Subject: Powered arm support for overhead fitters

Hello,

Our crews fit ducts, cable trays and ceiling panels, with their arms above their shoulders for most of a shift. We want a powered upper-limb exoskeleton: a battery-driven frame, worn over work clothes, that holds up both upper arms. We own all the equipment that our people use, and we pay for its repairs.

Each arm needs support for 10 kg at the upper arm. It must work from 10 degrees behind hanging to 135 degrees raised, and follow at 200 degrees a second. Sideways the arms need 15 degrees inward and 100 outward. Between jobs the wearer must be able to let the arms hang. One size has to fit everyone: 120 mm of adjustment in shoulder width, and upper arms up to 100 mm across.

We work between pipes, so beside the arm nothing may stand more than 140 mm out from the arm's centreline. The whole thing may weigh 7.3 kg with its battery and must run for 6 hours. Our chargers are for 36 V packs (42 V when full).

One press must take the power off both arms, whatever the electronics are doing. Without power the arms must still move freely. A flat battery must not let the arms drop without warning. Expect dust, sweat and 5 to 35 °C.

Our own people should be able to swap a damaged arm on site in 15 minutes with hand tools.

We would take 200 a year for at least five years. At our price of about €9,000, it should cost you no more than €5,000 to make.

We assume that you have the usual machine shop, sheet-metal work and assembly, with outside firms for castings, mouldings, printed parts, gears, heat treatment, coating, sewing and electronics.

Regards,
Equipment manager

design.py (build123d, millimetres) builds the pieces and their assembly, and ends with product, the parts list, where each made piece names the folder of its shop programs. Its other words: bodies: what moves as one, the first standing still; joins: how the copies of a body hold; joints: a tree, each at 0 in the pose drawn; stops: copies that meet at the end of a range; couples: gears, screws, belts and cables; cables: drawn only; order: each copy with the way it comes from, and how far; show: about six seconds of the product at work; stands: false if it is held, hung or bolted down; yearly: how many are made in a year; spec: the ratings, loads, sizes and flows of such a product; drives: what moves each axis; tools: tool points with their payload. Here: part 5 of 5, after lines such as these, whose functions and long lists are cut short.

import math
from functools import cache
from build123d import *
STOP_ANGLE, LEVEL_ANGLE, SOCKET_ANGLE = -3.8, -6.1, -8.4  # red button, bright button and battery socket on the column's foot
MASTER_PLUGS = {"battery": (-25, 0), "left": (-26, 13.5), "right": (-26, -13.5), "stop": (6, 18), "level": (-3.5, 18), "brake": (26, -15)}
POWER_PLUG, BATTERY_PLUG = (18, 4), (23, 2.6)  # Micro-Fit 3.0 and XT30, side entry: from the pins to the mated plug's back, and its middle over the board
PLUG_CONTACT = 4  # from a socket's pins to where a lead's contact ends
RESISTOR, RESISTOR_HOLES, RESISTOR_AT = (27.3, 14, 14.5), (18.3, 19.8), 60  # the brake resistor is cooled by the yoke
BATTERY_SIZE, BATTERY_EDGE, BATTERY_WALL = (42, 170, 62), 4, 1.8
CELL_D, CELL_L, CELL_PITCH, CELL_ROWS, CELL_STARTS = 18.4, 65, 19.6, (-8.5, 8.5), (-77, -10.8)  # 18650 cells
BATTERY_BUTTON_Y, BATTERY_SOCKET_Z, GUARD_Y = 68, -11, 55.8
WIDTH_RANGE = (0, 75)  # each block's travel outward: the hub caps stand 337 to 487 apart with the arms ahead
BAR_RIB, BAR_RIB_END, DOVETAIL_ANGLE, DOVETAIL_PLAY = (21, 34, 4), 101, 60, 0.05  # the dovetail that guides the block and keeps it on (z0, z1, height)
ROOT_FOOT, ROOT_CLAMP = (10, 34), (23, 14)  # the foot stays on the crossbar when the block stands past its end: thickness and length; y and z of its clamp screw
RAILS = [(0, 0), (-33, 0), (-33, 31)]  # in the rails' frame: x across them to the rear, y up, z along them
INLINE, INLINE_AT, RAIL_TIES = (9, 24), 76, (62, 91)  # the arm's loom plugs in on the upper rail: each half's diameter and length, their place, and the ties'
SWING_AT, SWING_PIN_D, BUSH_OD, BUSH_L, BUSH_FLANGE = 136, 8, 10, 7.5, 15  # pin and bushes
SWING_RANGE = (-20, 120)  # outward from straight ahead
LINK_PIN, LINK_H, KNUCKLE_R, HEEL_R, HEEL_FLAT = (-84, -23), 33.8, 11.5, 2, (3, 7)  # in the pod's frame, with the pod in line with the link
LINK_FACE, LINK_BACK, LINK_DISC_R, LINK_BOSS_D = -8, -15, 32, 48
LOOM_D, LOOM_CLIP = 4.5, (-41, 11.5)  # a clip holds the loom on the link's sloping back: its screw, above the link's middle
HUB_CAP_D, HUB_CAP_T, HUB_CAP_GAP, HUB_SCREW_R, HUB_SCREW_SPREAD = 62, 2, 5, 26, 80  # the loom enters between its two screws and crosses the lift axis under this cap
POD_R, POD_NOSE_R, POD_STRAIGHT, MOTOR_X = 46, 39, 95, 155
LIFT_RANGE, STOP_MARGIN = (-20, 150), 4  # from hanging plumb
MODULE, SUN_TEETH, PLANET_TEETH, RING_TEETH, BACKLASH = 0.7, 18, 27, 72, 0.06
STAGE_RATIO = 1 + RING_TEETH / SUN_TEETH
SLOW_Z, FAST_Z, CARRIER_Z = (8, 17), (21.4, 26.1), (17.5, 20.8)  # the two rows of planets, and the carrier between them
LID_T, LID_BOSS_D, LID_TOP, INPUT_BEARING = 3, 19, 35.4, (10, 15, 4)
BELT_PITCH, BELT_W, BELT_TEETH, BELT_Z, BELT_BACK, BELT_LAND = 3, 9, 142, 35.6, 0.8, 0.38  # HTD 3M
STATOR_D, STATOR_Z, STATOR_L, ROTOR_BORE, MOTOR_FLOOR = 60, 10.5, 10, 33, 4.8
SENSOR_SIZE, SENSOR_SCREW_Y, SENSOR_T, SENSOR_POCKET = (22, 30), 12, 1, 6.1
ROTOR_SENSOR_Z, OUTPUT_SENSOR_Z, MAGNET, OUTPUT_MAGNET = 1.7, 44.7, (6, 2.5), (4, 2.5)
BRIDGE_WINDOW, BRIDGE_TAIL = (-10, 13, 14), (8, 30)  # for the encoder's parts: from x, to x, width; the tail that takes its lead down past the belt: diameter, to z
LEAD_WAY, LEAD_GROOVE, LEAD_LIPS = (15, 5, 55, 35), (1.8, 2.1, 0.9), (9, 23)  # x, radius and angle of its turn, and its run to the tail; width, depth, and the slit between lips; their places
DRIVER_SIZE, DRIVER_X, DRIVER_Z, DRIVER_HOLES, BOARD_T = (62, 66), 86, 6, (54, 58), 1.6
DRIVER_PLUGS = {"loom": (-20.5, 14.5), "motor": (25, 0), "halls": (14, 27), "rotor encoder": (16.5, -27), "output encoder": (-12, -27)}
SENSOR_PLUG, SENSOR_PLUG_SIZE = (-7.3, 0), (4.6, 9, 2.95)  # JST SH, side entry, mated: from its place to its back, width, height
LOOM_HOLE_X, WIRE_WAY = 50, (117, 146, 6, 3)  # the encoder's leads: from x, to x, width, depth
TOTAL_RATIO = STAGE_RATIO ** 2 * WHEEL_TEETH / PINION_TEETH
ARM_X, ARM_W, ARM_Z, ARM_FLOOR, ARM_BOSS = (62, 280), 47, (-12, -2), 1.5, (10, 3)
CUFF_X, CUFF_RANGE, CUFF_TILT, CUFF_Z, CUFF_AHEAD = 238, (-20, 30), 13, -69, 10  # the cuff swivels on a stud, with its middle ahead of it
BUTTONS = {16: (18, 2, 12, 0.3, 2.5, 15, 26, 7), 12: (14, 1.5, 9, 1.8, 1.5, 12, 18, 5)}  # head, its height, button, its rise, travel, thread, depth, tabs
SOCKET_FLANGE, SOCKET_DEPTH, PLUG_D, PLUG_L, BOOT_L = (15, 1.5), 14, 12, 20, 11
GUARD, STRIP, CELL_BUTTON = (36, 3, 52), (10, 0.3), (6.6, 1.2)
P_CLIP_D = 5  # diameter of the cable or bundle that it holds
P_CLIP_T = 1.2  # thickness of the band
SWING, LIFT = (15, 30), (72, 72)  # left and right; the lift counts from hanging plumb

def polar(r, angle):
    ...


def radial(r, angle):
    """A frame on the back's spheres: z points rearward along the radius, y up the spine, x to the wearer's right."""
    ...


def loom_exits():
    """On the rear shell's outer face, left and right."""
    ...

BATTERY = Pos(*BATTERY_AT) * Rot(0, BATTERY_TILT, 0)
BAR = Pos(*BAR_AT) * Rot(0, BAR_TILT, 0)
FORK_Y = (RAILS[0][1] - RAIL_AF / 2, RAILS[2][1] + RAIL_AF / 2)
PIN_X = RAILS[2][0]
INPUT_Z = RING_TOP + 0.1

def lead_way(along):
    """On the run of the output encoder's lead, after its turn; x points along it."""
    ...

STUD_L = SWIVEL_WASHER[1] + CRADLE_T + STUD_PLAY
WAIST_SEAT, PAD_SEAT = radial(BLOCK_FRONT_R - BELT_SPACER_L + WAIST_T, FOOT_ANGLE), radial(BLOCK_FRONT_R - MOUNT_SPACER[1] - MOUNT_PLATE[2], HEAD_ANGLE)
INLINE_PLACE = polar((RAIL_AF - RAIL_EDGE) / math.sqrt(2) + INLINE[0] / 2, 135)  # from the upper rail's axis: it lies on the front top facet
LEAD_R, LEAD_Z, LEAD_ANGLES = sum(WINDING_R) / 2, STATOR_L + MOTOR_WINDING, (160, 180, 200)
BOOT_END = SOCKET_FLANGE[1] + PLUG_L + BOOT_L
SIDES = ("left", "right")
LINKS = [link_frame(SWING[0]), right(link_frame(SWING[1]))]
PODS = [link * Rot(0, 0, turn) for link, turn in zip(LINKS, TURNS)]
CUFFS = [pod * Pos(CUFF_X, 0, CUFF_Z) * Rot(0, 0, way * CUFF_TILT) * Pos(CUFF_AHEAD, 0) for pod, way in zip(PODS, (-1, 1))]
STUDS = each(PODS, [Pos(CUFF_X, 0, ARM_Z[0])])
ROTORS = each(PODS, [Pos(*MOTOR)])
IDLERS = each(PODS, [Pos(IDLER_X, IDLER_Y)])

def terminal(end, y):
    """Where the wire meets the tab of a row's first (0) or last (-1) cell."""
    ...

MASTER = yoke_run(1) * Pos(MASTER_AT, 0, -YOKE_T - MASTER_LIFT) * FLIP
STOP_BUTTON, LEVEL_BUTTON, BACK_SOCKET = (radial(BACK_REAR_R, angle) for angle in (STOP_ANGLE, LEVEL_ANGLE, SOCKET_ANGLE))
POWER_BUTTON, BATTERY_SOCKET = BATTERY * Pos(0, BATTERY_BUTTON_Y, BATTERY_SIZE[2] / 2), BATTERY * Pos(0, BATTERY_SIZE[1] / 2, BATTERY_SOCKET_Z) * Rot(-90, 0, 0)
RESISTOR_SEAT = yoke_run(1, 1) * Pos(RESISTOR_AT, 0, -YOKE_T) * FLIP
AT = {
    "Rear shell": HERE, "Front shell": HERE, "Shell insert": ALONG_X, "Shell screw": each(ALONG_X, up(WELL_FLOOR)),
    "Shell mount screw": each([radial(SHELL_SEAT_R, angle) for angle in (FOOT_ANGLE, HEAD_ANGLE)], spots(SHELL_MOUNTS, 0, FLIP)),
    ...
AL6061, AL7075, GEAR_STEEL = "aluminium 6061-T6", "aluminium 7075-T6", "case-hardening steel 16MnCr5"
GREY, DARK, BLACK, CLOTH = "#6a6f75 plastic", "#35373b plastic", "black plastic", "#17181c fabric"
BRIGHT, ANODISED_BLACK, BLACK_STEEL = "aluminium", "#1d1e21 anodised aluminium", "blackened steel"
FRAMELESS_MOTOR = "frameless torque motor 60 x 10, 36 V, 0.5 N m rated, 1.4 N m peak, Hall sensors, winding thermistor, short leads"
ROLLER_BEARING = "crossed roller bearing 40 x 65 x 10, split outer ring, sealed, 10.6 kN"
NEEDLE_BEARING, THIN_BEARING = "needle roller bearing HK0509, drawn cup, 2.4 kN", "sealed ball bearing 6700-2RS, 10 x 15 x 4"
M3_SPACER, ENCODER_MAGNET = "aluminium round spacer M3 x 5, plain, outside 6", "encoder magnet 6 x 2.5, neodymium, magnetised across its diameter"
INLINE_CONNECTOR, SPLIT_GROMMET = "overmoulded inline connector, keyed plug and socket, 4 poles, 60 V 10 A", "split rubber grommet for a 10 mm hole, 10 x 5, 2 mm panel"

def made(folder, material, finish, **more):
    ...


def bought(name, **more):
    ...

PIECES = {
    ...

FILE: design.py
    "Hub screw": bought("ISO7380 M3x12", finish=BLACK_STEEL),
    "Swing bush": bought("flanged composite bush 8 x 10 x 7.5, flange 15", material="mild steel strip with sintered bronze and PTFE lining", finish="tin-plated steel",
                         grams=2.33),
    "Flange screw": bought("ISO10642 M4x16"),
    "Flange dowel": bought("ISO2338 4x12"),
    "Stop buffer": made("stop_buffer", "rubber NBR", "black rubber"),
    "Output carrier": made("output_carrier", AL7075, BRIGHT),
    "Output bearing inner ring": bought(ROLLER_BEARING, material="bearing steel", finish="ground steel", grams=67.3),
    "Output bearing outer ring": bought(ROLLER_BEARING, material="bearing steel", finish="ground steel", grams=92.7),
    "Slow planet pin": bought("needle roller ISO 3096 5 x 19.8, grade G2, hardened and ground, 60 HRC", material="hardened steel", finish="ground steel", grams=3),
    "Needles": bought(NEEDLE_BEARING, material="bearing steel 100Cr6 needles in a steel cage", finish="bright steel", grams=0.9),
    "Needle cup": bought(NEEDLE_BEARING, material="case-hardened sheet steel", finish="bright steel", grams=1.1),
    "Slow planet": made("slow_planet", GEAR_STEEL, "steel"),
    "Slow planet shim": bought("shim ring DIN 988 5 x 10 x 0.5, hardened", material="spring steel", finish="bright steel", grams=0.23),
    "Sun shim": bought("shim ring DIN 988 3 x 6 x 0.5, hardened", material="spring steel", finish="bright steel", grams=0.08),
    "Thrust ring": made("thrust_ring", "spring steel", "bright steel"),
    "Encoder rod": bought("ISO2338 3x40"),
    "Magnet cup": made("magnet_cup", "brass C360", "brass"),
    "Output magnet": bought("encoder magnet 4 x 2.5, neodymium, magnetised across its diameter", material="neodymium", finish="nickel", grams=0.24),
    "Slow sun": made("slow_sun", GEAR_STEEL, "steel"),
    "Fast carrier": made("fast_carrier", "alloy steel 42CrMo4", "steel"),
    "Fast planet pin": bought("bearing roller DIN 5402 4 x 8, h6 (3.992 to 4.000), hardened and ground, 60 HRC", material="hardened steel", finish="ground steel", grams=0.8),
    "Fast planet": made("fast_planet", GEAR_STEEL, "steel"),
    "Fast planet shim": bought("shim ring DIN 988 4 x 8 x 0.5, hardened", material="spring steel", finish="bright steel", grams=0.15),
    "Planet bush": bought("wrapped composite bush 4 x 5.5 x 4", material="mild steel strip with sintered bronze and PTFE lining", finish="tin-plated steel", grams=0.33),
    "Fast sun": made("fast_sun", GEAR_STEEL, "steel"),
    "Belt wheel": made("belt_wheel", AL6061, BRIGHT),
    "Input bearing inner ring": bought(THIN_BEARING, material="bearing steel", finish="ground steel", grams=0.7),
    "Input bearing outer ring": bought(THIN_BEARING, material="bearing steel", finish="ground steel", grams=1.2),
    "Pod housing": made("pod_housing", AL7075, BRIGHT),
    "Pod cover": made("pod_cover", "PA12", GREY),
    "Cover plug": bought("oval rubber blanking plug for a slot 15 x 3.6", material="rubber", finish="black rubber", grams=0.2),
    "Pod lining": made("pod_lining", "ABS", DARK),
    "Ring gear": made("ring_gear", "alloy steel 42CrMo4", "steel"),
    "Reducer lid": made("reducer_lid", AL6061, BRIGHT),
    "Ring screw": bought("ISO4762 M3x6"),
    "Lid screw": bought("ISO10642 M3x25"),
    "Cover screw": bought("ISO4762 M3x10", finish=BLACK_STEEL),
    "Lining screw": bought("ISO7380 M2.5x6", finish=BLACK_STEEL),
    "Motor cap": made("motor_cap", AL6061, BRIGHT),
    "Cap screw": bought("ISO4762 M2.5x25"),
    "Cap tab": made("cap_tab", AL6061, BRIGHT),
    "Tab screw": bought("ISO7045 M2x6"),
    "Motor stack": bought(FRAMELESS_MOTOR, material="laminated silicon steel", finish="steel", grams=67.9),
    "Motor windings": bought(FRAMELESS_MOTOR, material="copper, potted", finish="copper", grams=70),
    "Motor leads": bought(FRAMELESS_MOTOR, material="copper wire in ptfe, glass-epoxy board", finish="green", grams=2.4),
    "Motor rotor": bought(FRAMELESS_MOTOR, material="steel ring with neodymium magnets", finish="nickel", grams=53.6),
    "Rotor shaft": made("rotor_shaft", AL7075, BRIGHT),
    "Rotor magnet": bought(ENCODER_MAGNET, material="neodymium", finish="nickel", grams=0.53),
    "Pinion": bought("timing pulley HTD 3M, 20 teeth, 9 mm belt, bore 8", material="aluminium 6061", finish="aluminium", grams=8.7,
                     threads=[{"male": False, "d": 3, "pitch": 0.5, "from": [4, 0, 3], "to": [7, 0, 3]}]),
    "Rotor spacer": made("rotor_spacer", AL7075, BRIGHT),
    "Wave washer": bought("wave spring washer for bearing 625, 15.6 x 12.8 x 0.2, 20 N", material="spring steel", finish="bright steel", grams=0.098, flexible=True),
    "Pinion screw": bought("ISO4026 M3x3"),
    "Rotor bearing inner ring": bought("BEARING 688"),
    "Rotor bearing outer ring": bought("BEARING 688"),
    "Idler inner ring": bought("BEARING 6801"),
    "Idler outer ring": bought("BEARING 6801"),
    "Drive belt": bought("timing belt round-tooth HTD 3M, 9 wide, endless, 426 long, 142 teeth", material="rubber with glass cords", finish="black rubber", grams=9,
                         flexible=True),
    "Idler eccentric": made("idler_eccentric", "stainless steel 303", "stainless steel"),
    "Idler screw": bought("ISO4762 M3x20"),
    "Driver board": made("driver_board", "FR4", "green"),
    "Driver screw": bought("ISO7380 M2.5x6"),
    "Rotor encoder": made("encoder_board", "FR4", "green"),
    "Rotor encoder screw": bought("ISO7045 M2x4"),
    "Output encoder": made("encoder_board", "FR4", "green"),
    "Encoder bridge": made("encoder_bridge", "PA12", BLACK),
    "Bridge screw": bought("ISO7380 M2.5x8"),
    "Encoder insert": bought("INSERT M2x3"),
    "Output encoder screw": bought("ISO7045 M2x4"),
    "Grommet": bought(SPLIT_GROMMET, material="rubber", finish="black rubber", grams=0.6, flexible=True),
    "Pod cable tie": bought("cable tie 2.5 x 100, nylon, 80 N", material="pa66", finish=BLACK, grams=0.3, flexible=True),
    "Column cable tie": bought("cable tie 2.5 x 100, nylon, 80 N", material="pa66", finish=BLACK, grams=0.3, flexible=True),
    "Column grommet": bought(SPLIT_GROMMET, material="rubber", finish="black rubber", grams=0.6, flexible=True),
    "Arm bar": made("arm_bar", AL7075, ANODISED_BLACK),
    "Arm screw": bought("ISO10642 M4x16", finish=BLACK_STEEL),
    "Left cuff cradle": made("cuff_cradle", AL7075, ANODISED_BLACK),
    "Right cuff cradle": made("cuff_cradle_right", AL7075, ANODISED_BLACK),
    "Cuff stud": made("cuff_stud", "stainless steel 303", "stainless steel"),
    "Swivel washer": made("swivel_washer", "acetal (POM)", BLACK),
    "Cuff washer": bought("ISO7089 M5", finish=BLACK_STEEL),
    "Cuff screw": bought("ISO4762 M5x10", finish=BLACK_STEEL),
    "Cuff pad": made("cuff_pad", "fabric", CLOTH),
    "Cuff strap": made("cuff_strap", "fabric", "#30333a fabric"),
    "Cuff hook tape": bought("hook tape 38 mm, nylon, sew-on, cut to 115", material="fabric", finish=CLOTH, grams=1.5),
    "Strap washer": bought("ISO7089 M3", finish=BLACK_STEEL),
    "Strap screw": bought("ISO7380 M3x5", finish=BLACK_STEEL),
}


def copies(*names):
    return [f"{name}-{k + 1}" for name in names for k in range(len(AT[name]))]


def of(side, *names):
    """The copies on the left (0) or right (1) side."""
    out = []
    for name in names:
        handed = f"{SIDES[side].capitalize()} {name.lower()}"
        half = len(AT.get(name, [])) // 2
        out += copies(handed) if handed in AT else copies(name)[side * half:(side + 1) * half]
    return out


def point(place, x=0.0, y=0.0, z=0.0):
    return [round(v, 4) for v in (place * Pos(x, y, z)).position]


def way(place, x=0.0, y=0.0, z=1.0):
    return [round(v, 6) for v in (place * Pos(x, y, z)).position - place.position]


bodies, joints, couples, stops = {"frame": ["Head block-1"]}, [], [], []

for side, s in enumerate(SIDES):
    one = lambda name, k=0: of(side, name)[k]
    link, pod, sign = LINKS[side], PODS[side], 2 * side - 1
    bodies |= {
        f"{s} root": of(side, "Root block", "Root cover", "Root panel", "Root screw", "Root washer", "Root nut", "Drain screw", "Rail", "Loom plug", "Loom socket",
                        "Rail cable tie", "Fork", "Swing pin", "Swing washer", "Swing screw"),
        f"{s} link": of(side, "Link", "Link insert", "Hub cap", "Hub spacer", "Hub screw", "Swing bush", "Flange screw", "Flange dowel", "Output carrier",
                        "Output bearing inner ring", "Slow planet pin", "Needles", "Slow planet shim", "Sun shim", "Loom clip", "Clip screw",
                        "Encoder rod", "Magnet cup", "Output magnet"),
        f"{s} pod": of(side, "Pod housing", "Pod cover", "Pod lining", "Output bearing outer ring", "Ring gear", "Reducer lid", "Input bearing outer ring", "Wave washer",
                       "Ring screw", "Lid screw", "Thrust ring", "Cover plug", "Stop buffer", "Encoder bridge", "Bridge screw",
                       "Cover screw", "Lining screw", "Motor cap", "Cap screw", "Cap tab", "Tab screw", "Motor stack", "Motor windings", "Motor leads",
                       "Rotor bearing outer ring", "Drive belt",
                       "Idler eccentric", "Idler inner ring", "Idler screw", "Driver board", "Driver screw", "Rotor encoder", "Rotor encoder screw", "Output encoder",
                       "Encoder insert", "Output encoder screw", "Grommet", "Pod cable tie", "Arm bar", "Arm screw"),
        f"{s} cuff": of(side, "Cuff stud", "Swivel washer", "Cuff washer", "Cuff screw"),
        f"{s} cradle": of(side, "Cuff cradle", "Cuff pad", "Cuff strap", "Cuff hook tape", "Strap washer", "Strap screw"),
        f"{s} fast carrier": of(side, "Slow sun", "Fast carrier", "Fast planet pin", "Fast planet shim"),
        f"{s} input": of(side, "Fast sun", "Belt wheel", "Input bearing inner ring"),
        f"{s} rotor": of(side, "Rotor shaft", "Motor rotor", "Rotor magnet", "Pinion", "Pinion screw", "Rotor spacer", "Rotor bearing inner ring"),
        f"{s} idler": of(side, "Idler outer ring")}
    joints += [
        {"name": f"{s} width", "type": "slide", "on": "frame", "moves": f"{s} root", "at": point(BAR, 0, sign * ROOT_CLAMP[0], sum(BAR_RIB[:2]) / 2),
         "axis": [0, sign, 0],
         "range": list(WIDTH_RANGE), "holds_by": [one("Root block"), "Crossbar-1"]},
        {"name": f"{s} swing", "type": "hinge", "on": f"{s} root", "moves": f"{s} link", "at": point(link, LINK_PIN[0], 0, LINK_PIN[1]), "axis": way(BAR, z=-sign),
         "range": [end - SWING[side] for end in SWING_RANGE], "holds_by": "load"},  # a free hinge that the wearer's arm carries and moves
        # The link's lug meets a buffer in the housing 4 degrees past each end of the lift.
        {"name": f"{s} lift", "type": "hinge", "on": f"{s} link", "moves": f"{s} pod", "at": point(pod), "axis": way(pod, z=sign),
         "range": [end - LIFT[side] for end in LIFT_RANGE]},
        {"name": f"{s} cuff", "type": "slide", "on": f"{s} pod", "moves": f"{s} cuff", "at": point(pod, CUFF_X, 0, ARM_Z[0]), "axis": way(pod, 1, 0, 0),
         "range": list(CUFF_RANGE),
         "holds_by": [one("Cuff stud"), one("Arm bar")]},
        # The cradle lines up with the wearer's arm, which carries and moves it
        {"name": f"{s} swivel", "type": "hinge", "on": f"{s} cuff", "moves": f"{s} cradle", "at": point(STUDS[side], z=-STUD_L / 2), "axis": way(pod, z=sign), "holds_by": "load"}]
    stops += [{"joint": f"{s} width", "at": end, "between": [one("Root screw"), "Crossbar-1"]} for end in WIDTH_RANGE]
    stops += [{"joint": f"{s} swing", "at": end - SWING[side], "between": [one("Link"), one("Fork")]} for end in SWING_RANGE]
    stops += [{"joint": f"{s} cuff", "at": end, "between": [one("Cuff stud"), one("Arm bar")]} for end in CUFF_RANGE]

    def spins(name, on, place, z):
        joints.append({"name": f"{s} {name}", "type": "hinge", "on": f"{s} {on}", "moves": f"{s} {name}", "at": point(place, z=z), "axis": way(pod, z=sign)})

    spins("fast carrier", "pod", pod, SLOW_Z[1])
    spins("input", "pod", pod, INPUT_Z + INPUT_BEARING[2])
    spins("rotor", "pod", ROTORS[side], STATOR_Z)
    spins("idler", "pod", IDLERS[side], BELT_Z)
    for row, on, drive, ratio in (("Slow", "link", "lift", 1), ("Fast", "fast carrier", "fast carrier", -1)):
        for k in range(3):
            name = f"{row.lower()} planet {k + 1}"
            bodies[f"{s} {name}"] = [one(f"{row} planet", k), one("Needle cup" if row == "Slow" else "Planet bush", k)]
            spins(name, on, AT[f"{row} planet"][3 * side + k], 2)
            couples.append({"follows": f"{s} {name}", "drive": f"{s} {drive}", "ratio": ratio * RING_TEETH / PLANET_TEETH,
                            "between": [one(f"{row} planet", k), one("Ring gear")], "planet": True})
    couples += [{"follows": f"{s} fast carrier", "drive": f"{s} lift", "ratio": -STAGE_RATIO, "between": [one("Slow sun"), one("Slow planet")], "planet": True},
                {"follows": f"{s} input", "drive": f"{s} fast carrier", "ratio": STAGE_RATIO, "between": [one("Fast sun"), one("Fast planet")], "planet": True},
                {"follows": f"{s} rotor", "drive": f"{s} input", "between": [one("Pinion"), one("Belt wheel")], "belt": one("Drive belt")},
                {"follows": f"{s} idler", "drive": f"{s} input", "between": [one("Idler outer ring"), one("Belt wheel")], "belt": one("Drive belt"), "crossed": True}]  # it runs on the belt's back
for name, copy, place, d in (("stop button", "Stop button-1", STOP_BUTTON, 12), ("level button", "Button-1", LEVEL_BUTTON, 16),
                             ("power button", "Button-2", POWER_BUTTON, 16)):
    bodies[name] = [copy]
    joints.append({"name": name, "type": "slide", "on": "frame", "moves": name, "at": point(place), "axis": way(place, z=-1), "range": [0, BUTTONS[d][4]]})


def joined(how, parts, to):
    """Joins each copy in parts to its share of the copies in to."""
    return [[part, to[k * len(to) // len(parts)], how] for k, part in enumerate(parts)]


# Screws in aluminium and steel have medium thread locker, and the clamp screws of width and cuff a nylon locking patch; these are not listed
joins = joined("press", copies("Shell insert"), ["Front shell-1"]) + joined("snap", copies("Plug"), copies("Socket")) + [
    ["Battery case-1", "Battery holder-1", "snap"], ["Cell guard-1", "Battery case-1", "glue"], ["Closure patch-1", "Waist belt-1", "sew"],
    ["Closure panel-1", "Closure patch-1", "sew"], ["Belt hook tape-1", "Waist belt-1", "sew"], ["Belt stiffener-1", "Waist belt-1", "sew"], ["Lumbar pad-1", "Mount plate-1", "glue"],
    ["Buckle socket-1", "Left chest strap-1", "sew"], ["Buckle plug-1", "Right chest strap-1", "sew"]]
joins += joined("glue", copies("Button lamp"), copies("Button body"))  # the button's maker pots the ring in its head
joins += joined("glue", copies("Cell holder"), ["Battery case-1"]) + joined("glue", copies("Cell ring"), copies("Cell"))
joins += [[f"Cell-{5 * row + k}", f"Cell holder-{2 * row + end}", "glue"] for row in (0, 1) for k in range(1, 6) for end in (1, 2)]
joins += [[f"Cell strip-{4 * row + k}", f"Cell-{5 * row + k + step}", "weld"] for row in (0, 1) for k in range(1, 5) for step in (0, 1)]  # spot-welded: no contact needs a spring
joins += joined("weld", copies("Cell tab"), [f"Cell-{k}" for k in (1, 5, 6, 10)]) + joined("glue", copies("Cell barrier"), ["Cell strip-1", "Cell strip-6"])
joins += [["Mount plate-1", "Waist belt-1", "glue"]]  # the belt is also trapped behind its plate, and hangs on the spacers
joins += [["Pad sleeve-1", "Back pad-1", "sew"]]  # the upper plate lies between the two, and the seams take the straps' pull
joins += joined("press", copies("Crossbar dowel", "Yoke dowel"), ["Head block-1", "Foot block-1"])
joins += joined("snap", copies("Column grommet"), ["Rear shell-1"]) + joined("sew", copies("Hip sling"), ["Belt stiffener-1"])
for side in (0, 1):
    for how, part, to in (
            ("press", "Wing insert", "Hip wing"), ("press", "Liner insert", "Wing liner"), ("press", "Sling insert", "Hip wing"),
            ("sew", "Cuff strap", "Cuff pad"), ("sew", "Cuff hook tape", "Cuff strap"), ("sew", "Strap tab", "Shoulder strap"), ("sew", "Strap adjuster", "Strap tab"),
            ("glue", "Root cover", "Root block"), ("glue", "Root panel", "Root block"), ("glue", "Rail", "Root block"), ("press", "Cover plug", "Pod cover"),
            ("glue", "Rail", "Fork"),
            ("glue", "Link insert", "Link"), ("press", "Swing bush", "Link"), ("glue", "Stop buffer", "Pod housing"),
            ("press", "Flange dowel", "Output carrier"), ("press", "Slow planet pin", "Output carrier"), ("press", "Encoder rod", "Output carrier"),
            ("glue", "Magnet cup", "Encoder rod"), ("press", "Planet bush", "Fast planet"),
            ("glue", "Output magnet", "Magnet cup"), ("press", "Needle cup", "Slow planet"), ("press", "Slow sun", "Fast carrier"),
            ("press", "Fast planet pin", "Fast carrier"),
            ("press", "Belt wheel", "Fast sun"), ("press", "Input bearing inner ring", "Fast sun"), ("press", "Input bearing outer ring", "Reducer lid"),
            ("glue", "Idler inner ring", "Idler eccentric"), ("glue", "Motor stack", "Pod housing"), ("snap", "Grommet", "Pod housing"),
            ("press", "Encoder insert", "Encoder bridge"),
            ("glue", "Motor rotor", "Rotor shaft"), ("glue", "Rotor magnet", "Rotor shaft"), ("press", "Rotor bearing inner ring", "Rotor shaft")):
        joins += joined(how, of(side, part), of(side, to))
    joins += joined("press", of(side, "Rotor bearing outer ring")[:1], of(side, "Pod housing"))
    joins += joined("tie", of(side, "Side webbing", "Chest strap"), of(side, "Strap adjuster"))  # round the middle bar and under the nose
    joins += joined("tie", of(side, "Side webbing"), of(side, "Webbing glide"))
    joins += joined("tie", of(side, "Rail cable tie"), of(side, "Rail")[2:]) + joined("tie", of(side, "Rail cable tie"), of(side, "Loom socket", "Loom plug"))
    joins += joined("sew", of(side, "Shoulder strap"), ["Back pad-1"])


# ---- Order of assembly
# Every lead is made up and tested with its plugs on: the loom's connector passes the grommets' holes. Leads are plugged in as their boards go in; these steps are left out
def put(names, toward=None, travel=40):
    return {"put": list(names), **({"from": list(toward), "travel": travel} if toward else {})}


def along_axes(names, travel=30, sign=1):
    """Screws, inserts and the like, each put along its own axis."""
    steps = []
    for name in names:
        piece, k = name.rsplit("-", 1)
        step = put([name], way(AT[piece][int(k) - 1], z=sign), travel)
        if steps and steps[-1]["from"] == step["from"]:
            steps[-1]["put"].append(name)
        else:
            steps.append(step)
    return steps


def group(name, steps, toward, travel):
    return [{"group": name, "steps": steps}, put([f"@{name}"], toward, travel)]


def arm_steps(side):
    s, pod, at = SIDES[side], PODS[side], lambda *names: of(side, *names)
    out, back = way(pod), way(pod, z=-1)
    rings = lambda name, k: [at(f"{name} {ring} ring")[k] for ring in ("inner", "outer")]
    steps = [put(at("Pod housing")), put(at("Grommet"), back, 15), put(rings("Rotor bearing", 0), out), put(at("Motor stack", "Motor windings", "Motor leads"), out)]
    steps += group(f"{s} rotor", [put(at("Rotor shaft")), put(at("Motor rotor"), back, 25), put(at("Rotor magnet"), back, 10), put(at("Pinion"), out),
                                  *along_axes(at("Pinion screw"), 10), put(at("Rotor spacer"), out, 15), put(rings("Rotor bearing", 1), out, 15)], out, 40)
    steps += [put(at("Rotor encoder"), back, 15), *along_axes(at("Rotor encoder screw"), 15), put(at("Driver board"), out), *along_axes(at("Driver screw"), 40),
              put(rings("Output bearing", 0), out, 45)]
    steps += group(f"{s} output carrier", [put(at("Output carrier")), put(at("Flange dowel"), back, 15), put(at("Slow planet pin", "Encoder rod"), out, 15),
                                           put(at("Slow planet shim", "Sun shim"), out, 40)], out, 50)
    steps += [put(at("Ring gear"), out), *along_axes(at("Ring screw"), 35)]
    for k in range(3):
        steps += group(f"{s} planet {k + 1}", [put([at("Slow planet")[k]]), put([at("Needle cup")[k], at("Needles")[k]], out, 12)], out, 35)
    steps += [put(at("Thrust ring")[:1], out, 30)]
    steps += group(f"{s} fast carrier", [put(at("Fast carrier")), put(at("Slow sun"), back, 8), put(at("Fast planet pin"), out, 8), put(at("Fast planet shim"), out, 8)], out, 35)
    for k in range(3):
        steps += group(f"{s} fast planet {k + 1}", [put([at("Fast planet")[k]]), put([at("Planet bush")[k]], back, 8)], out, 20)
    steps += [put(at("Thrust ring")[1:], out, 20)]
    steps += group(f"{s} reducer lid", [put(at("Reducer lid")), put(rings("Input bearing", 1), back, 25), put(rings("Input bearing", 0), back, 25),
                                        put(at("Fast sun"), back, 30), put(at("Belt wheel"), out, 15)], out, 30)
    steps += [*along_axes(at("Lid screw"), 40), put(at("Drive belt"), out, 25)]
    steps += group(f"{s} idler", [put(at("Idler eccentric")), put(rings("Idler", 0), out, 20), put(rings("Idler", 1), out, 20)], out, 20) + along_axes(at("Idler screw"))
    steps += [{"put": at("Pod cable tie"), "in_place": "tied"}]
    steps += group(f"{s} output magnet", [put(at("Magnet cup")), put(at("Output magnet"), out, 8)], out, 15)
    steps += group(f"{s} motor cap", [put(at("Motor cap")), put(at("Cap tab"), out, 15), *along_axes(at("Tab screw"), 10),
                                      put(at("Wave washer"), back, 25)], out, 25) + along_axes(at("Cap screw"), 35)
    steps += group(f"{s} encoder bridge", [put(at("Encoder bridge")), *along_axes(at("Encoder insert"), 10), put(at("Output encoder"), out, 10),
                                           *along_axes(at("Output encoder screw"), 10)], out, 20) + along_axes(at("Bridge screw"), 20)
    steps += group(f"{s} pod cover", [put(at("Pod cover")), *along_axes(at("Cover plug"), 8)], out, 30) + along_axes(at("Cover screw"))
    steps += [put(at("Stop buffer"), back, 15), put(at("Pod lining"), back, 15), *along_axes(at("Lining screw"), 15), put(at("Arm bar"), back, 10), *along_axes(at("Arm screw"), 25)]
    steps += group(f"{s} link", [put(at("Link")), *along_axes(at("Swing bush"), 12), put(at("Link insert"), out, 30)], back, 20)
    steps += [*along_axes(at("Flange screw"), 25), put(at("Hub spacer"), back, 10), put(at("Hub cap"), back, 10), *along_axes(at("Hub screw"), 15)]
    steps += [*along_axes(at("Loom clip"), 10), *along_axes(at("Clip screw"), 15)]
    steps += group(f"{s} cuff", [put(at("Cuff cradle")), put(at("Cuff stud"), back, 10), put(at("Swivel washer"), out, 10), {"put": at("Cuff strap"), "in_place": "wound"},
                                 *along_axes(at("Strap washer"), 8), *along_axes(at("Strap screw"), 10), put(at("Cuff hook tape"), way(CUFFS[side], 1, 0, 0), 50),
                                 put(at("Cuff pad"), way(CUFFS[side], 1, 0, 0), 110)], back, 20)
    return steps + [put(at("Cuff washer"), out, 15), *along_axes(at("Cuff screw"), 20)]


def root_steps(side):
    outward, at = way(AT["Rail"][3 * side]), lambda *names: of(side, *names)
    return [put(at("Root block")), put(at("Rail"), outward, 25), put(at("Fork"), outward, 25),
            put(at("Root cover"), [0, 1 - 2 * side, 0], 10), *along_axes(at("Root panel"), 10, 1 - 2 * side), *along_axes(at("Drain screw"), 15)]


REAR, FRONT = [1, 0, 0], [-1, 0, 0]
order = [put(["Head block-1"]), put(["Spine rib-1"], [0, -1, 0], 20), put(["Foot block-1", "Spine tie-1"], [0, 1, 0], 20), put(["Spine rib-2"], [0, 1, 0], 20),
         *along_axes(copies("Rib screw"), 20), *along_axes(copies("Crossbar dowel", "Yoke dowel"), 20),
         *along_axes(["Hip yoke-1"], 20), *along_axes(copies("Yoke screw"), 20), *along_axes(copies("Board spacer"), 10), *along_axes(["Master board-1"], 15),
         *along_axes(copies("Master screw"), 20), *along_axes(["Brake resistor-1"], 15), *along_axes(copies("Resistor screw"), 20)]
for side, s in enumerate(SIDES):
    outside, at = [0, 2 * side - 1, 0], lambda *names: of(side, *names)
    wing = [put(at("Hip wing")), *along_axes(at("Wing insert", "Sling insert"), 20), put(at("Hip panel"), outside, 30), *along_axes(at("Panel screw"), 25)]
    order += group(f"{s} hip wing", wing, way(AT["Wing screw"][2 * side], 1, 0, 0), 60) + along_axes(at("Wing screw"), 35)
    order += [*along_axes(at("Strap adjuster")[:1] + at("Webbing glide"), 10), {"put": at("Side webbing"), "in_place": "threaded"},
              *along_axes(at("Anchor washer"), 10), *along_axes(at("Anchor screw"), 15)]
    order += group(f"{s} wing liner", [put(at("Wing liner")), *along_axes(at("Liner insert"), 15)], [-0.7071, -0.7071 * outside[1], 0], 30)
    order += along_axes(at("Liner screw"), 35)
# The rear shell comes before the front shell, so that the master board lies open from the front while its leads are plugged in
order += group("rear shell", [put(["Rear shell-1"]), put(["Stop button body-1", "Stop button-1"], way(STOP_BUTTON), 35),
                              put(["Button body-1", "Button lamp-1", "Button-1"], way(LEVEL_BUTTON), 45), *along_axes(["Socket-1"]),
                              *along_axes(["Stop button nut-1", "Button nut-1", "Socket nut-1"], 35, -1), *along_axes(copies("Column grommet"), 10)], REAR, 60)
order += [{"put": copies("Column cable tie"), "in_place": "tied"}]
order += group("front shell", [put(["Front shell-1"]), *along_axes(copies("Shell insert"), 15)], FRONT, 40)
order += along_axes(copies("Shell mount screw"), 15) + along_axes(copies("Shell screw"), 45)
order += along_axes(["Crossbar-1"], 20) + along_axes(copies("Crossbar screw")) + along_axes(["Fluted plate-1"], 10) + along_axes(copies("Fluted plate screw"), 15)
for side, s in enumerate(SIDES):
    outside = [0, 2 * side - 1, 0]
    order += [put(of(side, "Root nut"), outside, 100), *group(f"{s} root", root_steps(side), outside, 115),
              *along_axes(of(side, "Root washer"), 10), *along_axes(of(side, "Root screw"), 25)]
for side, s in enumerate(SIDES):
    order += group(f"{s} arm", arm_steps(side), way(LINKS[side], 1, 0, 0), 40) + along_axes(of(side, "Swing pin"), 60) + along_axes(of(side, "Swing washer"),
            10) + along_axes(of(side, "Swing screw"), 15)
    order += [put(of(side, "Loom plug", "Loom socket"), way(BAR), 20), {"put": of(side, "Rail cable tie"), "in_place": "tied"}]
order += along_axes(copies("Mount spacer", "Belt spacer"), 20, -1)
order += group("belt", [put(["Waist belt-1"]), put(["Belt stiffener-1"], REAR, 120), *along_axes(copies("Hip sling"), 10), {"put": ["Belt hook tape-1"], "in_place": "opened"},
                        put(["Closure patch-1"], FRONT, 20), put(["Closure panel-1"], FRONT, 20), *along_axes(["Mount plate-1"], 10, -1), *along_axes(["Lumbar pad-1"], 15, -1)],
               way(WAIST_SEAT, z=-1), 30)
order += along_axes(copies("Belt screw"), 35) + along_axes(copies("Sling washer"), 10) + along_axes(copies("Sling screw"), 30)
order += group("back pad", [put(["Back pad-1"]), *along_axes(["Pad sleeve-1"], 10), put(["Mount plate-2"], [0, 1, 0], 120)], way(PAD_SEAT, z=-1), 20) + along_axes(copies("Mount screw"), 35)
for side in (0, 1):
    order += [{"put": of(side, "Shoulder strap"), "in_place": "threaded"}, *along_axes(of(side, "Strap adjuster")[1:], 15)]
    order += [{"put": of(side, name), "in_place": "threaded"} for name in ("Strap tab", "Chest strap")]
order += [put(["Buckle socket-1", "Buckle plug-1"], FRONT, 20), put(["Battery holder-1"], way(AT["Holder screw"][0]), 20), *along_axes(copies("Holder screw"), 14)]
lid_side = way(BATTERY, -1, 0, 0)


def row_steps(row):
    """A row of cells is welded up on the bench."""
    at, along = lambda *names: of(row, *names), [0, 1, 0]
    steps = [put(at("Cell holder")[:1]), put(at("Cell"), along, 32), put(at("Cell holder")[1:], along, 32)]
    steps += [step for name in ("Cell ring", "Cell strip", "Cell tab", "Cell barrier") for step in along_axes(at(name), 10)]
    return group(f"cell row {row + 1}", steps, lid_side, 40)


order += group("battery", [put(["Battery case-1"]), put(["Button body-2", "Button lamp-2", "Button-2"], way(POWER_BUTTON), 45), *along_axes(["Button nut-2"], 31, -1),
                           *along_axes(["Socket-2"]), *along_axes(["Socket nut-2"], 16, -1),
                           *row_steps(0), *row_steps(1), put(["Cell guard-1"], lid_side),
                           put(["Battery lid-1"], lid_side, 15), *along_axes(copies("Battery screw"), 15)], [0, 1, 0], 150)
for k in (1, 2):
    order.append(put([f"Plug-{k}", f"Plug boot-{k}"], way(AT["Plug"][k - 1]), 20))


# ---- Electrics
# 36 V (30 to 42): ten 18650 cells, 3.5 Ah, 10 A, spot-welded in series, through the protection board (10 A, thermistor) and the battery lead (12 A plugs) to the master board's 10 A fuse.
# The power button wakes the protection board, which shows the charge in that button's ring: green, amber under a half, red under a fifth.
# The level button's ring shows that the drives are on, and their level (green, amber, red); the sounder on the master board beeps it once, twice or three times.
# Under 33 V the ring flashes and the sounder warns. At 31 V the controller sounds steadily and takes the support away over 20 s, before the protection board opens at 28 V.
# 36 V drive rail, 9 A: master board, behind a switch that is on only while the stop button's contact is closed and the controller allows it. The controller drops it when its
# watchdog runs out, a driver falls silent, or a pod's two encoders disagree; the arms are then free.
# Each arm: a 6.3 A fuse, a loom up the column, the connector on the upper rail (10 A), and a loom over the swing pin and across the lift axis to the driver, which draws 4.5 A at most.
# A loom is two extra-flexible cores of 1 mm2 and a CAN pair, loose in a braided sleeve.
# What the arms feed back charges the battery; if it can't take it, the chopper holds the rail between 43 and 45 V with the 12 ohm brake resistor on the yoke (165 W).
# 3.3 V, 0.6 A: step-down converter on the master board (controller, tilt sensor, CAN, level button and its ring, sounder).
# 12 V, 0.6 A (gate drivers) and 3.3 V, 0.1 A (controller, CAN, sensors): two step-down converters on each driver board.
# Each motor: three phases, 5.5 A rated and 7.5 A peak, from its driver's bridge; its Hall sensors with the winding's thermistor, the rotor encoder and the output encoder each have a
# lead to that driver, which lowers the current as the winding passes 100 C or the bridge 85 C.
# There is no holding brake and no fan.
def cable(d, finish, first, *points, last, plugs=(0, 0)):
    """points: body, frame and place; first and last: the way that the cable runs at its ends; plugs: how far it runs on there, straight through a plug to the contacts."""
    at = [(frame * Pos(*p)).position for _, frame, p in points]
    ways = [Vector(way(points[0][1], *first))] + [(b - p).normalized() + (p - a).normalized() for a, p, b in zip(at, at[1:], at[2:])] + [Vector(way(points[-1][1], *last))]
    route = [(body, p, w.normalized()) for (body, *_), p, w in zip(points, at, ways)]
    before, after = ([(body, p + w * length, w)] if length else [] for (body, p, w), length in ((route[0], -plugs[0]), (route[-1], plugs[1])))
    return {"d": d, "finish": finish, "through": [[body, [round(v, 2) for v in p], [round(v, 3) for v in w]] for body, p, w in before + route + after]}


def run(body, frame, *places, flip=1):
    return [(body, frame, (x, flip * y, z)) for x, y, z in places]


def spine(*places):
    """Places in the column: radius, angle and y."""
    return [("frame", radial(r, angle), (y, 0, 0)) for r, angle, y in places]


WORLD, DRIVER, UNDER_CAP, IN_PLUG = Location(), DRIVER_Z + BOARD_T, LINK_BACK - HUB_CAP_GAP / 2, POWER_PLUG[0] - PLUG_CONTACT
IN_GROOVE = OUTPUT_SENSOR_Z - LEAD_GROOVE[1] / 2 - 0.2
cables = [cable(5, "black rubber", (0, 0, 1), *run("frame", BACK_SOCKET, (0, 0, BOOT_END), (18, 0, BOOT_END + 17)), *run("frame", WORLD, (180, 100, 96), (163, 136, 68)),
                *run("frame", BATTERY_SOCKET, (0, -12, BOOT_END + 16), (0, 0, BOOT_END)), last=(0, 0, -1))]
for finish, hole_angle, aside in (("red plastic", -9.3, -2.5), ("black plastic", -9.7, 2.5)):
    x, z = MASTER_PLUGS["battery"][0] - BATTERY_PLUG[0], BOARD_T + BATTERY_PLUG[1]
    cables.append(cable(2, finish, (-1, 0, 0), *spine((584, SOCKET_ANGLE - aside / 12, -2.6), (574.5 + aside / 2, hole_angle, -14.5), (574.5 + aside / 2, -11.2, -22.5)),
                        *run("frame", MASTER, (x - 6, aside + 7, z - aside / 2), (x, aside, z)), last=(1, 0, 0), plugs=(0, BATTERY_PLUG[0] - PLUG_CONTACT)))
for start, hole_r, hole_angle, plug, aside in (
        ((570, LEVEL_ANGLE, -4.3), 574, -7.1, "level", 3), ((570, LEVEL_ANGLE, 3.7), 574, -7.5, "level", 1),
        ((568, LEVEL_ANGLE + 0.4, -1.2), 571, -7.1, "level", -1), ((568, LEVEL_ANGLE - 0.4, -1.2), 571, -7.5, "level", -3),
        ((579, STOP_ANGLE, -3.3), 574, -5, "stop", 1), ((579, STOP_ANGLE, 2.7), 574, -5.4, "stop", -1)):
    x, y = MASTER_PLUGS[plug][0] + aside, MASTER_PLUGS[plug][1]
    down = [(570, hole_angle - 0.6, -20), (566, -8.5, -21.5), (566 + aside, -11.6, -42)] if plug == "stop" else [(hole_r - 4, hole_angle - 1.2, -30), (567 + aside / 2, -11.2, -45)]  # past the shells' bosses
    cables.append(cable(1.2, "grey plastic", (-1, 0, 0), *spine(start, (hole_r, hole_angle, -14.5), *down),
                        *run("frame", MASTER, (x - 6, y, 16), (x, y, BOARD_T + 8)), last=(0, 0, -1)))
for end in (-1, 1):  # under the foot block to the brake resistor
    (x, y), z = MASTER_PLUGS["brake"], BOARD_T + POWER_PLUG[1] / 2
    lug = end * (RESISTOR[0] / 2 + 6)
    cables.append(cable(1.6, "white plastic", (0, -1, 0), *run("frame", MASTER, (x + 1.5 * end, y - POWER_PLUG[0] + 1.5, z), (x - 10, y - 27 - end, z + 3)),
                        *spine((568 + end, -19.6, -40), (568 + end, -19.8, 20)), *run("frame", RESISTOR_SEAT, (lug - 12, 34 + end, 9), (lug, 16, RESISTOR[2] / 2),
                                                                                   (lug, 1, RESISTOR[2] / 2)), last=(0, -1, 0), plugs=(IN_PLUG - 1.5, 0)))
for d, finish, first, *places in (
        (2, "black plastic", (0, 1, 0), terminal(0, CELL_STARTS[0]), (10, -55, -24.5), (13, -35, -24), (13.5, 42, -24), (14, GUARD_Y, -23)),  # the pack's minus
        (2, "black plastic", (0, 1, 0), terminal(-1, CELL_STARTS[0] + CELL_L), terminal(-1, CELL_STARTS[1])),  # from row to row
        (2, "red plastic", (0, 1, 0), terminal(0, CELL_STARTS[1] + CELL_L), terminal(0, GUARD_Y)),  # the pack's plus
        (1.2, "grey plastic", (1, 0, 1.7), (2.5, CELL_STARTS[0] + 0.3, 19), (7, -74.5, 24.5), (11, -60, 26), (12, -30, 26), (12, 35, 26),
         (11, GUARD_Y, 24)),  # nine sense wires drawn as one
        (1.2, "grey plastic", (0, 1, 0), (12, 41, 19), (14.5, 51, 21.5), (14.5, GUARD_Y, 21.5))):  # the thermistor, taped to a cell
    cables.append(cable(d, finish, first, *run("frame", BATTERY, *places), last=(0, 1, 0)))
cables += [cable(1.2, "grey plastic", (0, -1, 0), *run("frame", BATTERY, (x, BATTERY_BUTTON_Y - 1.2, 0), (2 * x, GUARD_Y + GUARD[1], 0)), last=(0, -1, 0)) for x in (-4, 4)]
cables += [cable(1.2, "grey plastic", (0, 0, -1), *run("frame", BATTERY, (0, BATTERY_BUTTON_Y + y, -1), (0, BATTERY_BUTTON_Y + y - 4, z), (0, GUARD_Y + GUARD[1], z)),
                 last=(0, -1, 0)) for y, z in ((-4, -4.5), (4, -6.5))]  # the power button's ring
cables += [cable(2, finish, (0, -1, 0), *run("frame", BATTERY, (x, BATTERY_SIZE[1] / 2 - SOCKET_DEPTH - 3, BATTERY_SOCKET_Z - 1.8),
                                             (2 * x, GUARD_Y + GUARD[1], BATTERY_SOCKET_Z - 1.8)), last=(0, -1, 0))
           for finish, x in (("red plastic", 1.8), ("black plastic", -1.8))]
for side, s in enumerate(SIDES):
    sign, flip, pod, link = 2 * side - 1, 1 - 2 * side, PODS[side], LINKS[side]
    rail, shell, (x, y) = AT[f"{s.capitalize()} fork"][0], loom_exits()[side], tuple(Vector(RAILS[2]) + Vector(INLINE_PLACE))[:2]
    on_driver = lambda name, aside=0: (DRIVER_X + DRIVER_PLUGS[name][0], DRIVER_PLUGS[name][1] + aside, DRIVER)
    start = run("frame", MASTER, (MASTER_PLUGS[s][0], MASTER_PLUGS[s][1] + flip * POWER_PLUG[0], BOARD_T + POWER_PLUG[1]))
    start += spine((577, -18.9, -33), (576, -19, 15), (574, -15.5, 40)) if side else []
    cables.append(cable(LOOM_D, "black fabric", (0, flip, 0), *start, *spine(*[(r, angle, sign * y) for r, angle, y in ((574, -6.5, 43), (574, 5, 37), (574, 16, 36), (568, 22.6, 52))]),
                        *run("frame", shell, (0, 0, -14), (0, 0, -7.5), (0, 0, 3)),
                        *run("frame", BAR, *[(rear, sign * out, z) for rear, out, z in ((-17, 53, 36), (-10, 37, 41.5), (-7, 22, 44), (8, 7, 46))]),  # this loop is the slack for the width
                        *run(f"{s} root", BAR, (23, sign * 22, 46), (22, sign * 50, 46)),
                        *run(f"{s} root", rail, (x, y + 2.5, INLINE_AT - INLINE[1] - 15), (x, y, INLINE_AT - INLINE[1]), flip=flip),
                        last=(0, 0, 1), plugs=(IN_PLUG, 0)))
    cables.append(cable(LOOM_D, "black fabric", (0, 0, 1), *run(f"{s} root", rail, (x, y, INLINE_AT + INLINE[1]), (PIN_X + 3, FORK_Y[1] + 9, SWING_AT - 7),
                                                                (PIN_X + 2, FORK_Y[1] + 7, SWING_AT + 7), flip=flip),  # this bow is the slack for the swing
                        *run(f"{s} link", AT["Loom clip"][side], *[(0, flip * along, P_CLIP_D / 2 + P_CLIP_T) for along in (-7, 5)]),
                        *run(f"{s} link", link, (-25, -17, UNDER_CAP), (-14, -10, UNDER_CAP), flip=flip),
                        *run(f"{s} pod", pod, (20, 0, UNDER_CAP), (LOOM_HOLE_X - 14, 0, UNDER_CAP), (LOOM_HOLE_X - 4.1, 0, UNDER_CAP + 4.1), *[(LOOM_HOLE_X, 0, z) for z in (-3.5, 2, 9)]),
                        last=(0, 0, 1)))
    plug_x, plug_y, _ = on_driver("loom")
    for finish, aside in (("red plastic", (-0.9, 0.9, -1.2)), ("black plastic", (0.9, -0.9, -1.2)), ("white plastic", (0.6, 0.6, 1.2))):  # the cores stay far under the belt
        cores = [(LOOM_HOLE_X, 0, 9), (48.4, 0.8, 13.2), (44.6, 2.6, 15), (41.1, 8.2, 13.8), (43, 12.7, 12), (plug_x - POWER_PLUG[0], plug_y, DRIVER + POWER_PLUG[1])]
        cables.append(cable(1.6, finish, (0, 0, 1), *run(f"{s} pod", pod * Pos(*aside), *cores), last=(1, 0, 0), plugs=(0, IN_PLUG)))
    plug_back, plug_middle = SENSOR_PLUG[0] - SENSOR_PLUG_SIZE[0], SENSOR_PLUG_SIZE[2] / 2
    for angle, finish in zip(LEAD_ANGLES, ("yellow plastic", "blue plastic", "green plastic")):
        x, y = polar(LEAD_R, angle)
        cables.append(cable(1.6, finish, (-1, 0, 0), *run(f"{s} pod", pod, (MOTOR_X + x - 0.8, y, STATOR_Z + LEAD_Z + 2.1), (121, y, 26), (112, 0.45 * y, 19),
                on_driver("motor", 0.45 * y)), last=(0, 0, -1)))
    cables += [cable(1.6, "grey plastic", (-0.8, -0.6, 0), *run(f"{s} pod", pod, (MOTOR_X - 16.4, 19.5, 28.3), (129, 13.5, 28.3), (116, 14, 26), (102, 25, 17),
            on_driver("halls")), last=(0, 0, -1)),
               cable(1.2, "grey plastic", (-1, 0, 0), *run(f"{s} pod", pod, (MOTOR_X + plug_back, 0, ROTOR_SENSOR_Z + SENSOR_T + plug_middle), (136, 0, 2.2), (124, 0, 2),
                       (119.5, -3, 7), (116, -16, 15), (105, -25, 15), on_driver("rotor encoder")), last=(0, 0, -1)),
               cable(1.2, "grey plastic", (1, 0, 0), *run(f"{s} pod", pod, (-plug_back, 0, OUTPUT_SENSOR_Z - plug_middle), (LEAD_WAY[0] - 0.5, 0, IN_GROOVE)),
                     *run(f"{s} pod", pod * lead_way(0), *[(along, 0, IN_GROOVE) for along in (0.5, 3, LEAD_WAY[3] - 7, LEAD_WAY[3] - 4.5)],
                          *[(LEAD_WAY[3], 0, z) for z in (IN_GROOVE - 4.5, IN_GROOVE - 7, BRIDGE_TAIL[1] + 2, BRIDGE_TAIL[1] - 1)]),
                     *run(f"{s} pod", pod, (47, -31, 22), (67, -28, 19), on_driver("output encoder")), last=(0, 0, -1))]


def arms(swing, lift, seconds):
    """Both arms go to this swing and lift."""
    return {"move": {f"{s} {axis}": to - pose[side] for side, s in enumerate(SIDES) for axis, to, pose in (("swing", swing, SWING), ("lift", lift, LIFT))}, "seconds": seconds}


def set_width(out, seconds):
    """Both root blocks are set this far out."""
    return {"move": {f"{s} width": out for s in SIDES}, "seconds": seconds}


EFFICIENCY = 0.88  # of the belt and both planetary stages
MOTOR_RATED, MOTOR_PEAK, MOTOR_RPM = 0.5, 0.68, 2600  # N m at 5.5 A, N m at the driver's limit of 7.5 A, and turns a minute under load
product = {
    "name": "Powered shoulder exoskeleton", "yearly": 200, "pieces": PIECES, "bodies": bodies, "joins": joins, "joints": joints, "stops": stops, "couples": couples,
    "order": order, "cables": cables,
    "drives": [{"joint": f"{s} lift", "by": of(side, "Motor stack", "Motor rotor"), "rated": math.floor(MOTOR_RATED * TOTAL_RATIO * EFFICIENCY),
                "peak": math.floor(MOTOR_PEAK * TOTAL_RATIO * EFFICIENCY),
                "speed": math.floor(6 * MOTOR_RPM / TOTAL_RATIO), "brake": False} for side, s in enumerate(SIDES)],
    "tools": [{"on": of(side, "Cuff cradle")[0], "at": point(CUFFS[side], -CUFF_AHEAD), "payload_kg": 10} for side in (0, 1)],
    "stands": False,  # it is worn
    "show": [set_width(WIDTH_RANGE[1], 1), arms(35, 5, 1.3), arms(60, 95, 1.3), arms(5, 140, 1.2), arms(25, 112, 0.8), arms(12, 135, 0.7),
             {"move": {f"{s} {axis}": 0 for s in SIDES for axis in ("swing", "lift")}, "seconds": 1.2}, set_width(0, 1)],
    "spec": {"grams": 7300, "volts": 36, "run_hours": 6, "loads": [{"on": of(side, "Cuff cradle")[0], "newtons": 100, "way": [0, 0, -1]} for side in (0, 1)]}}
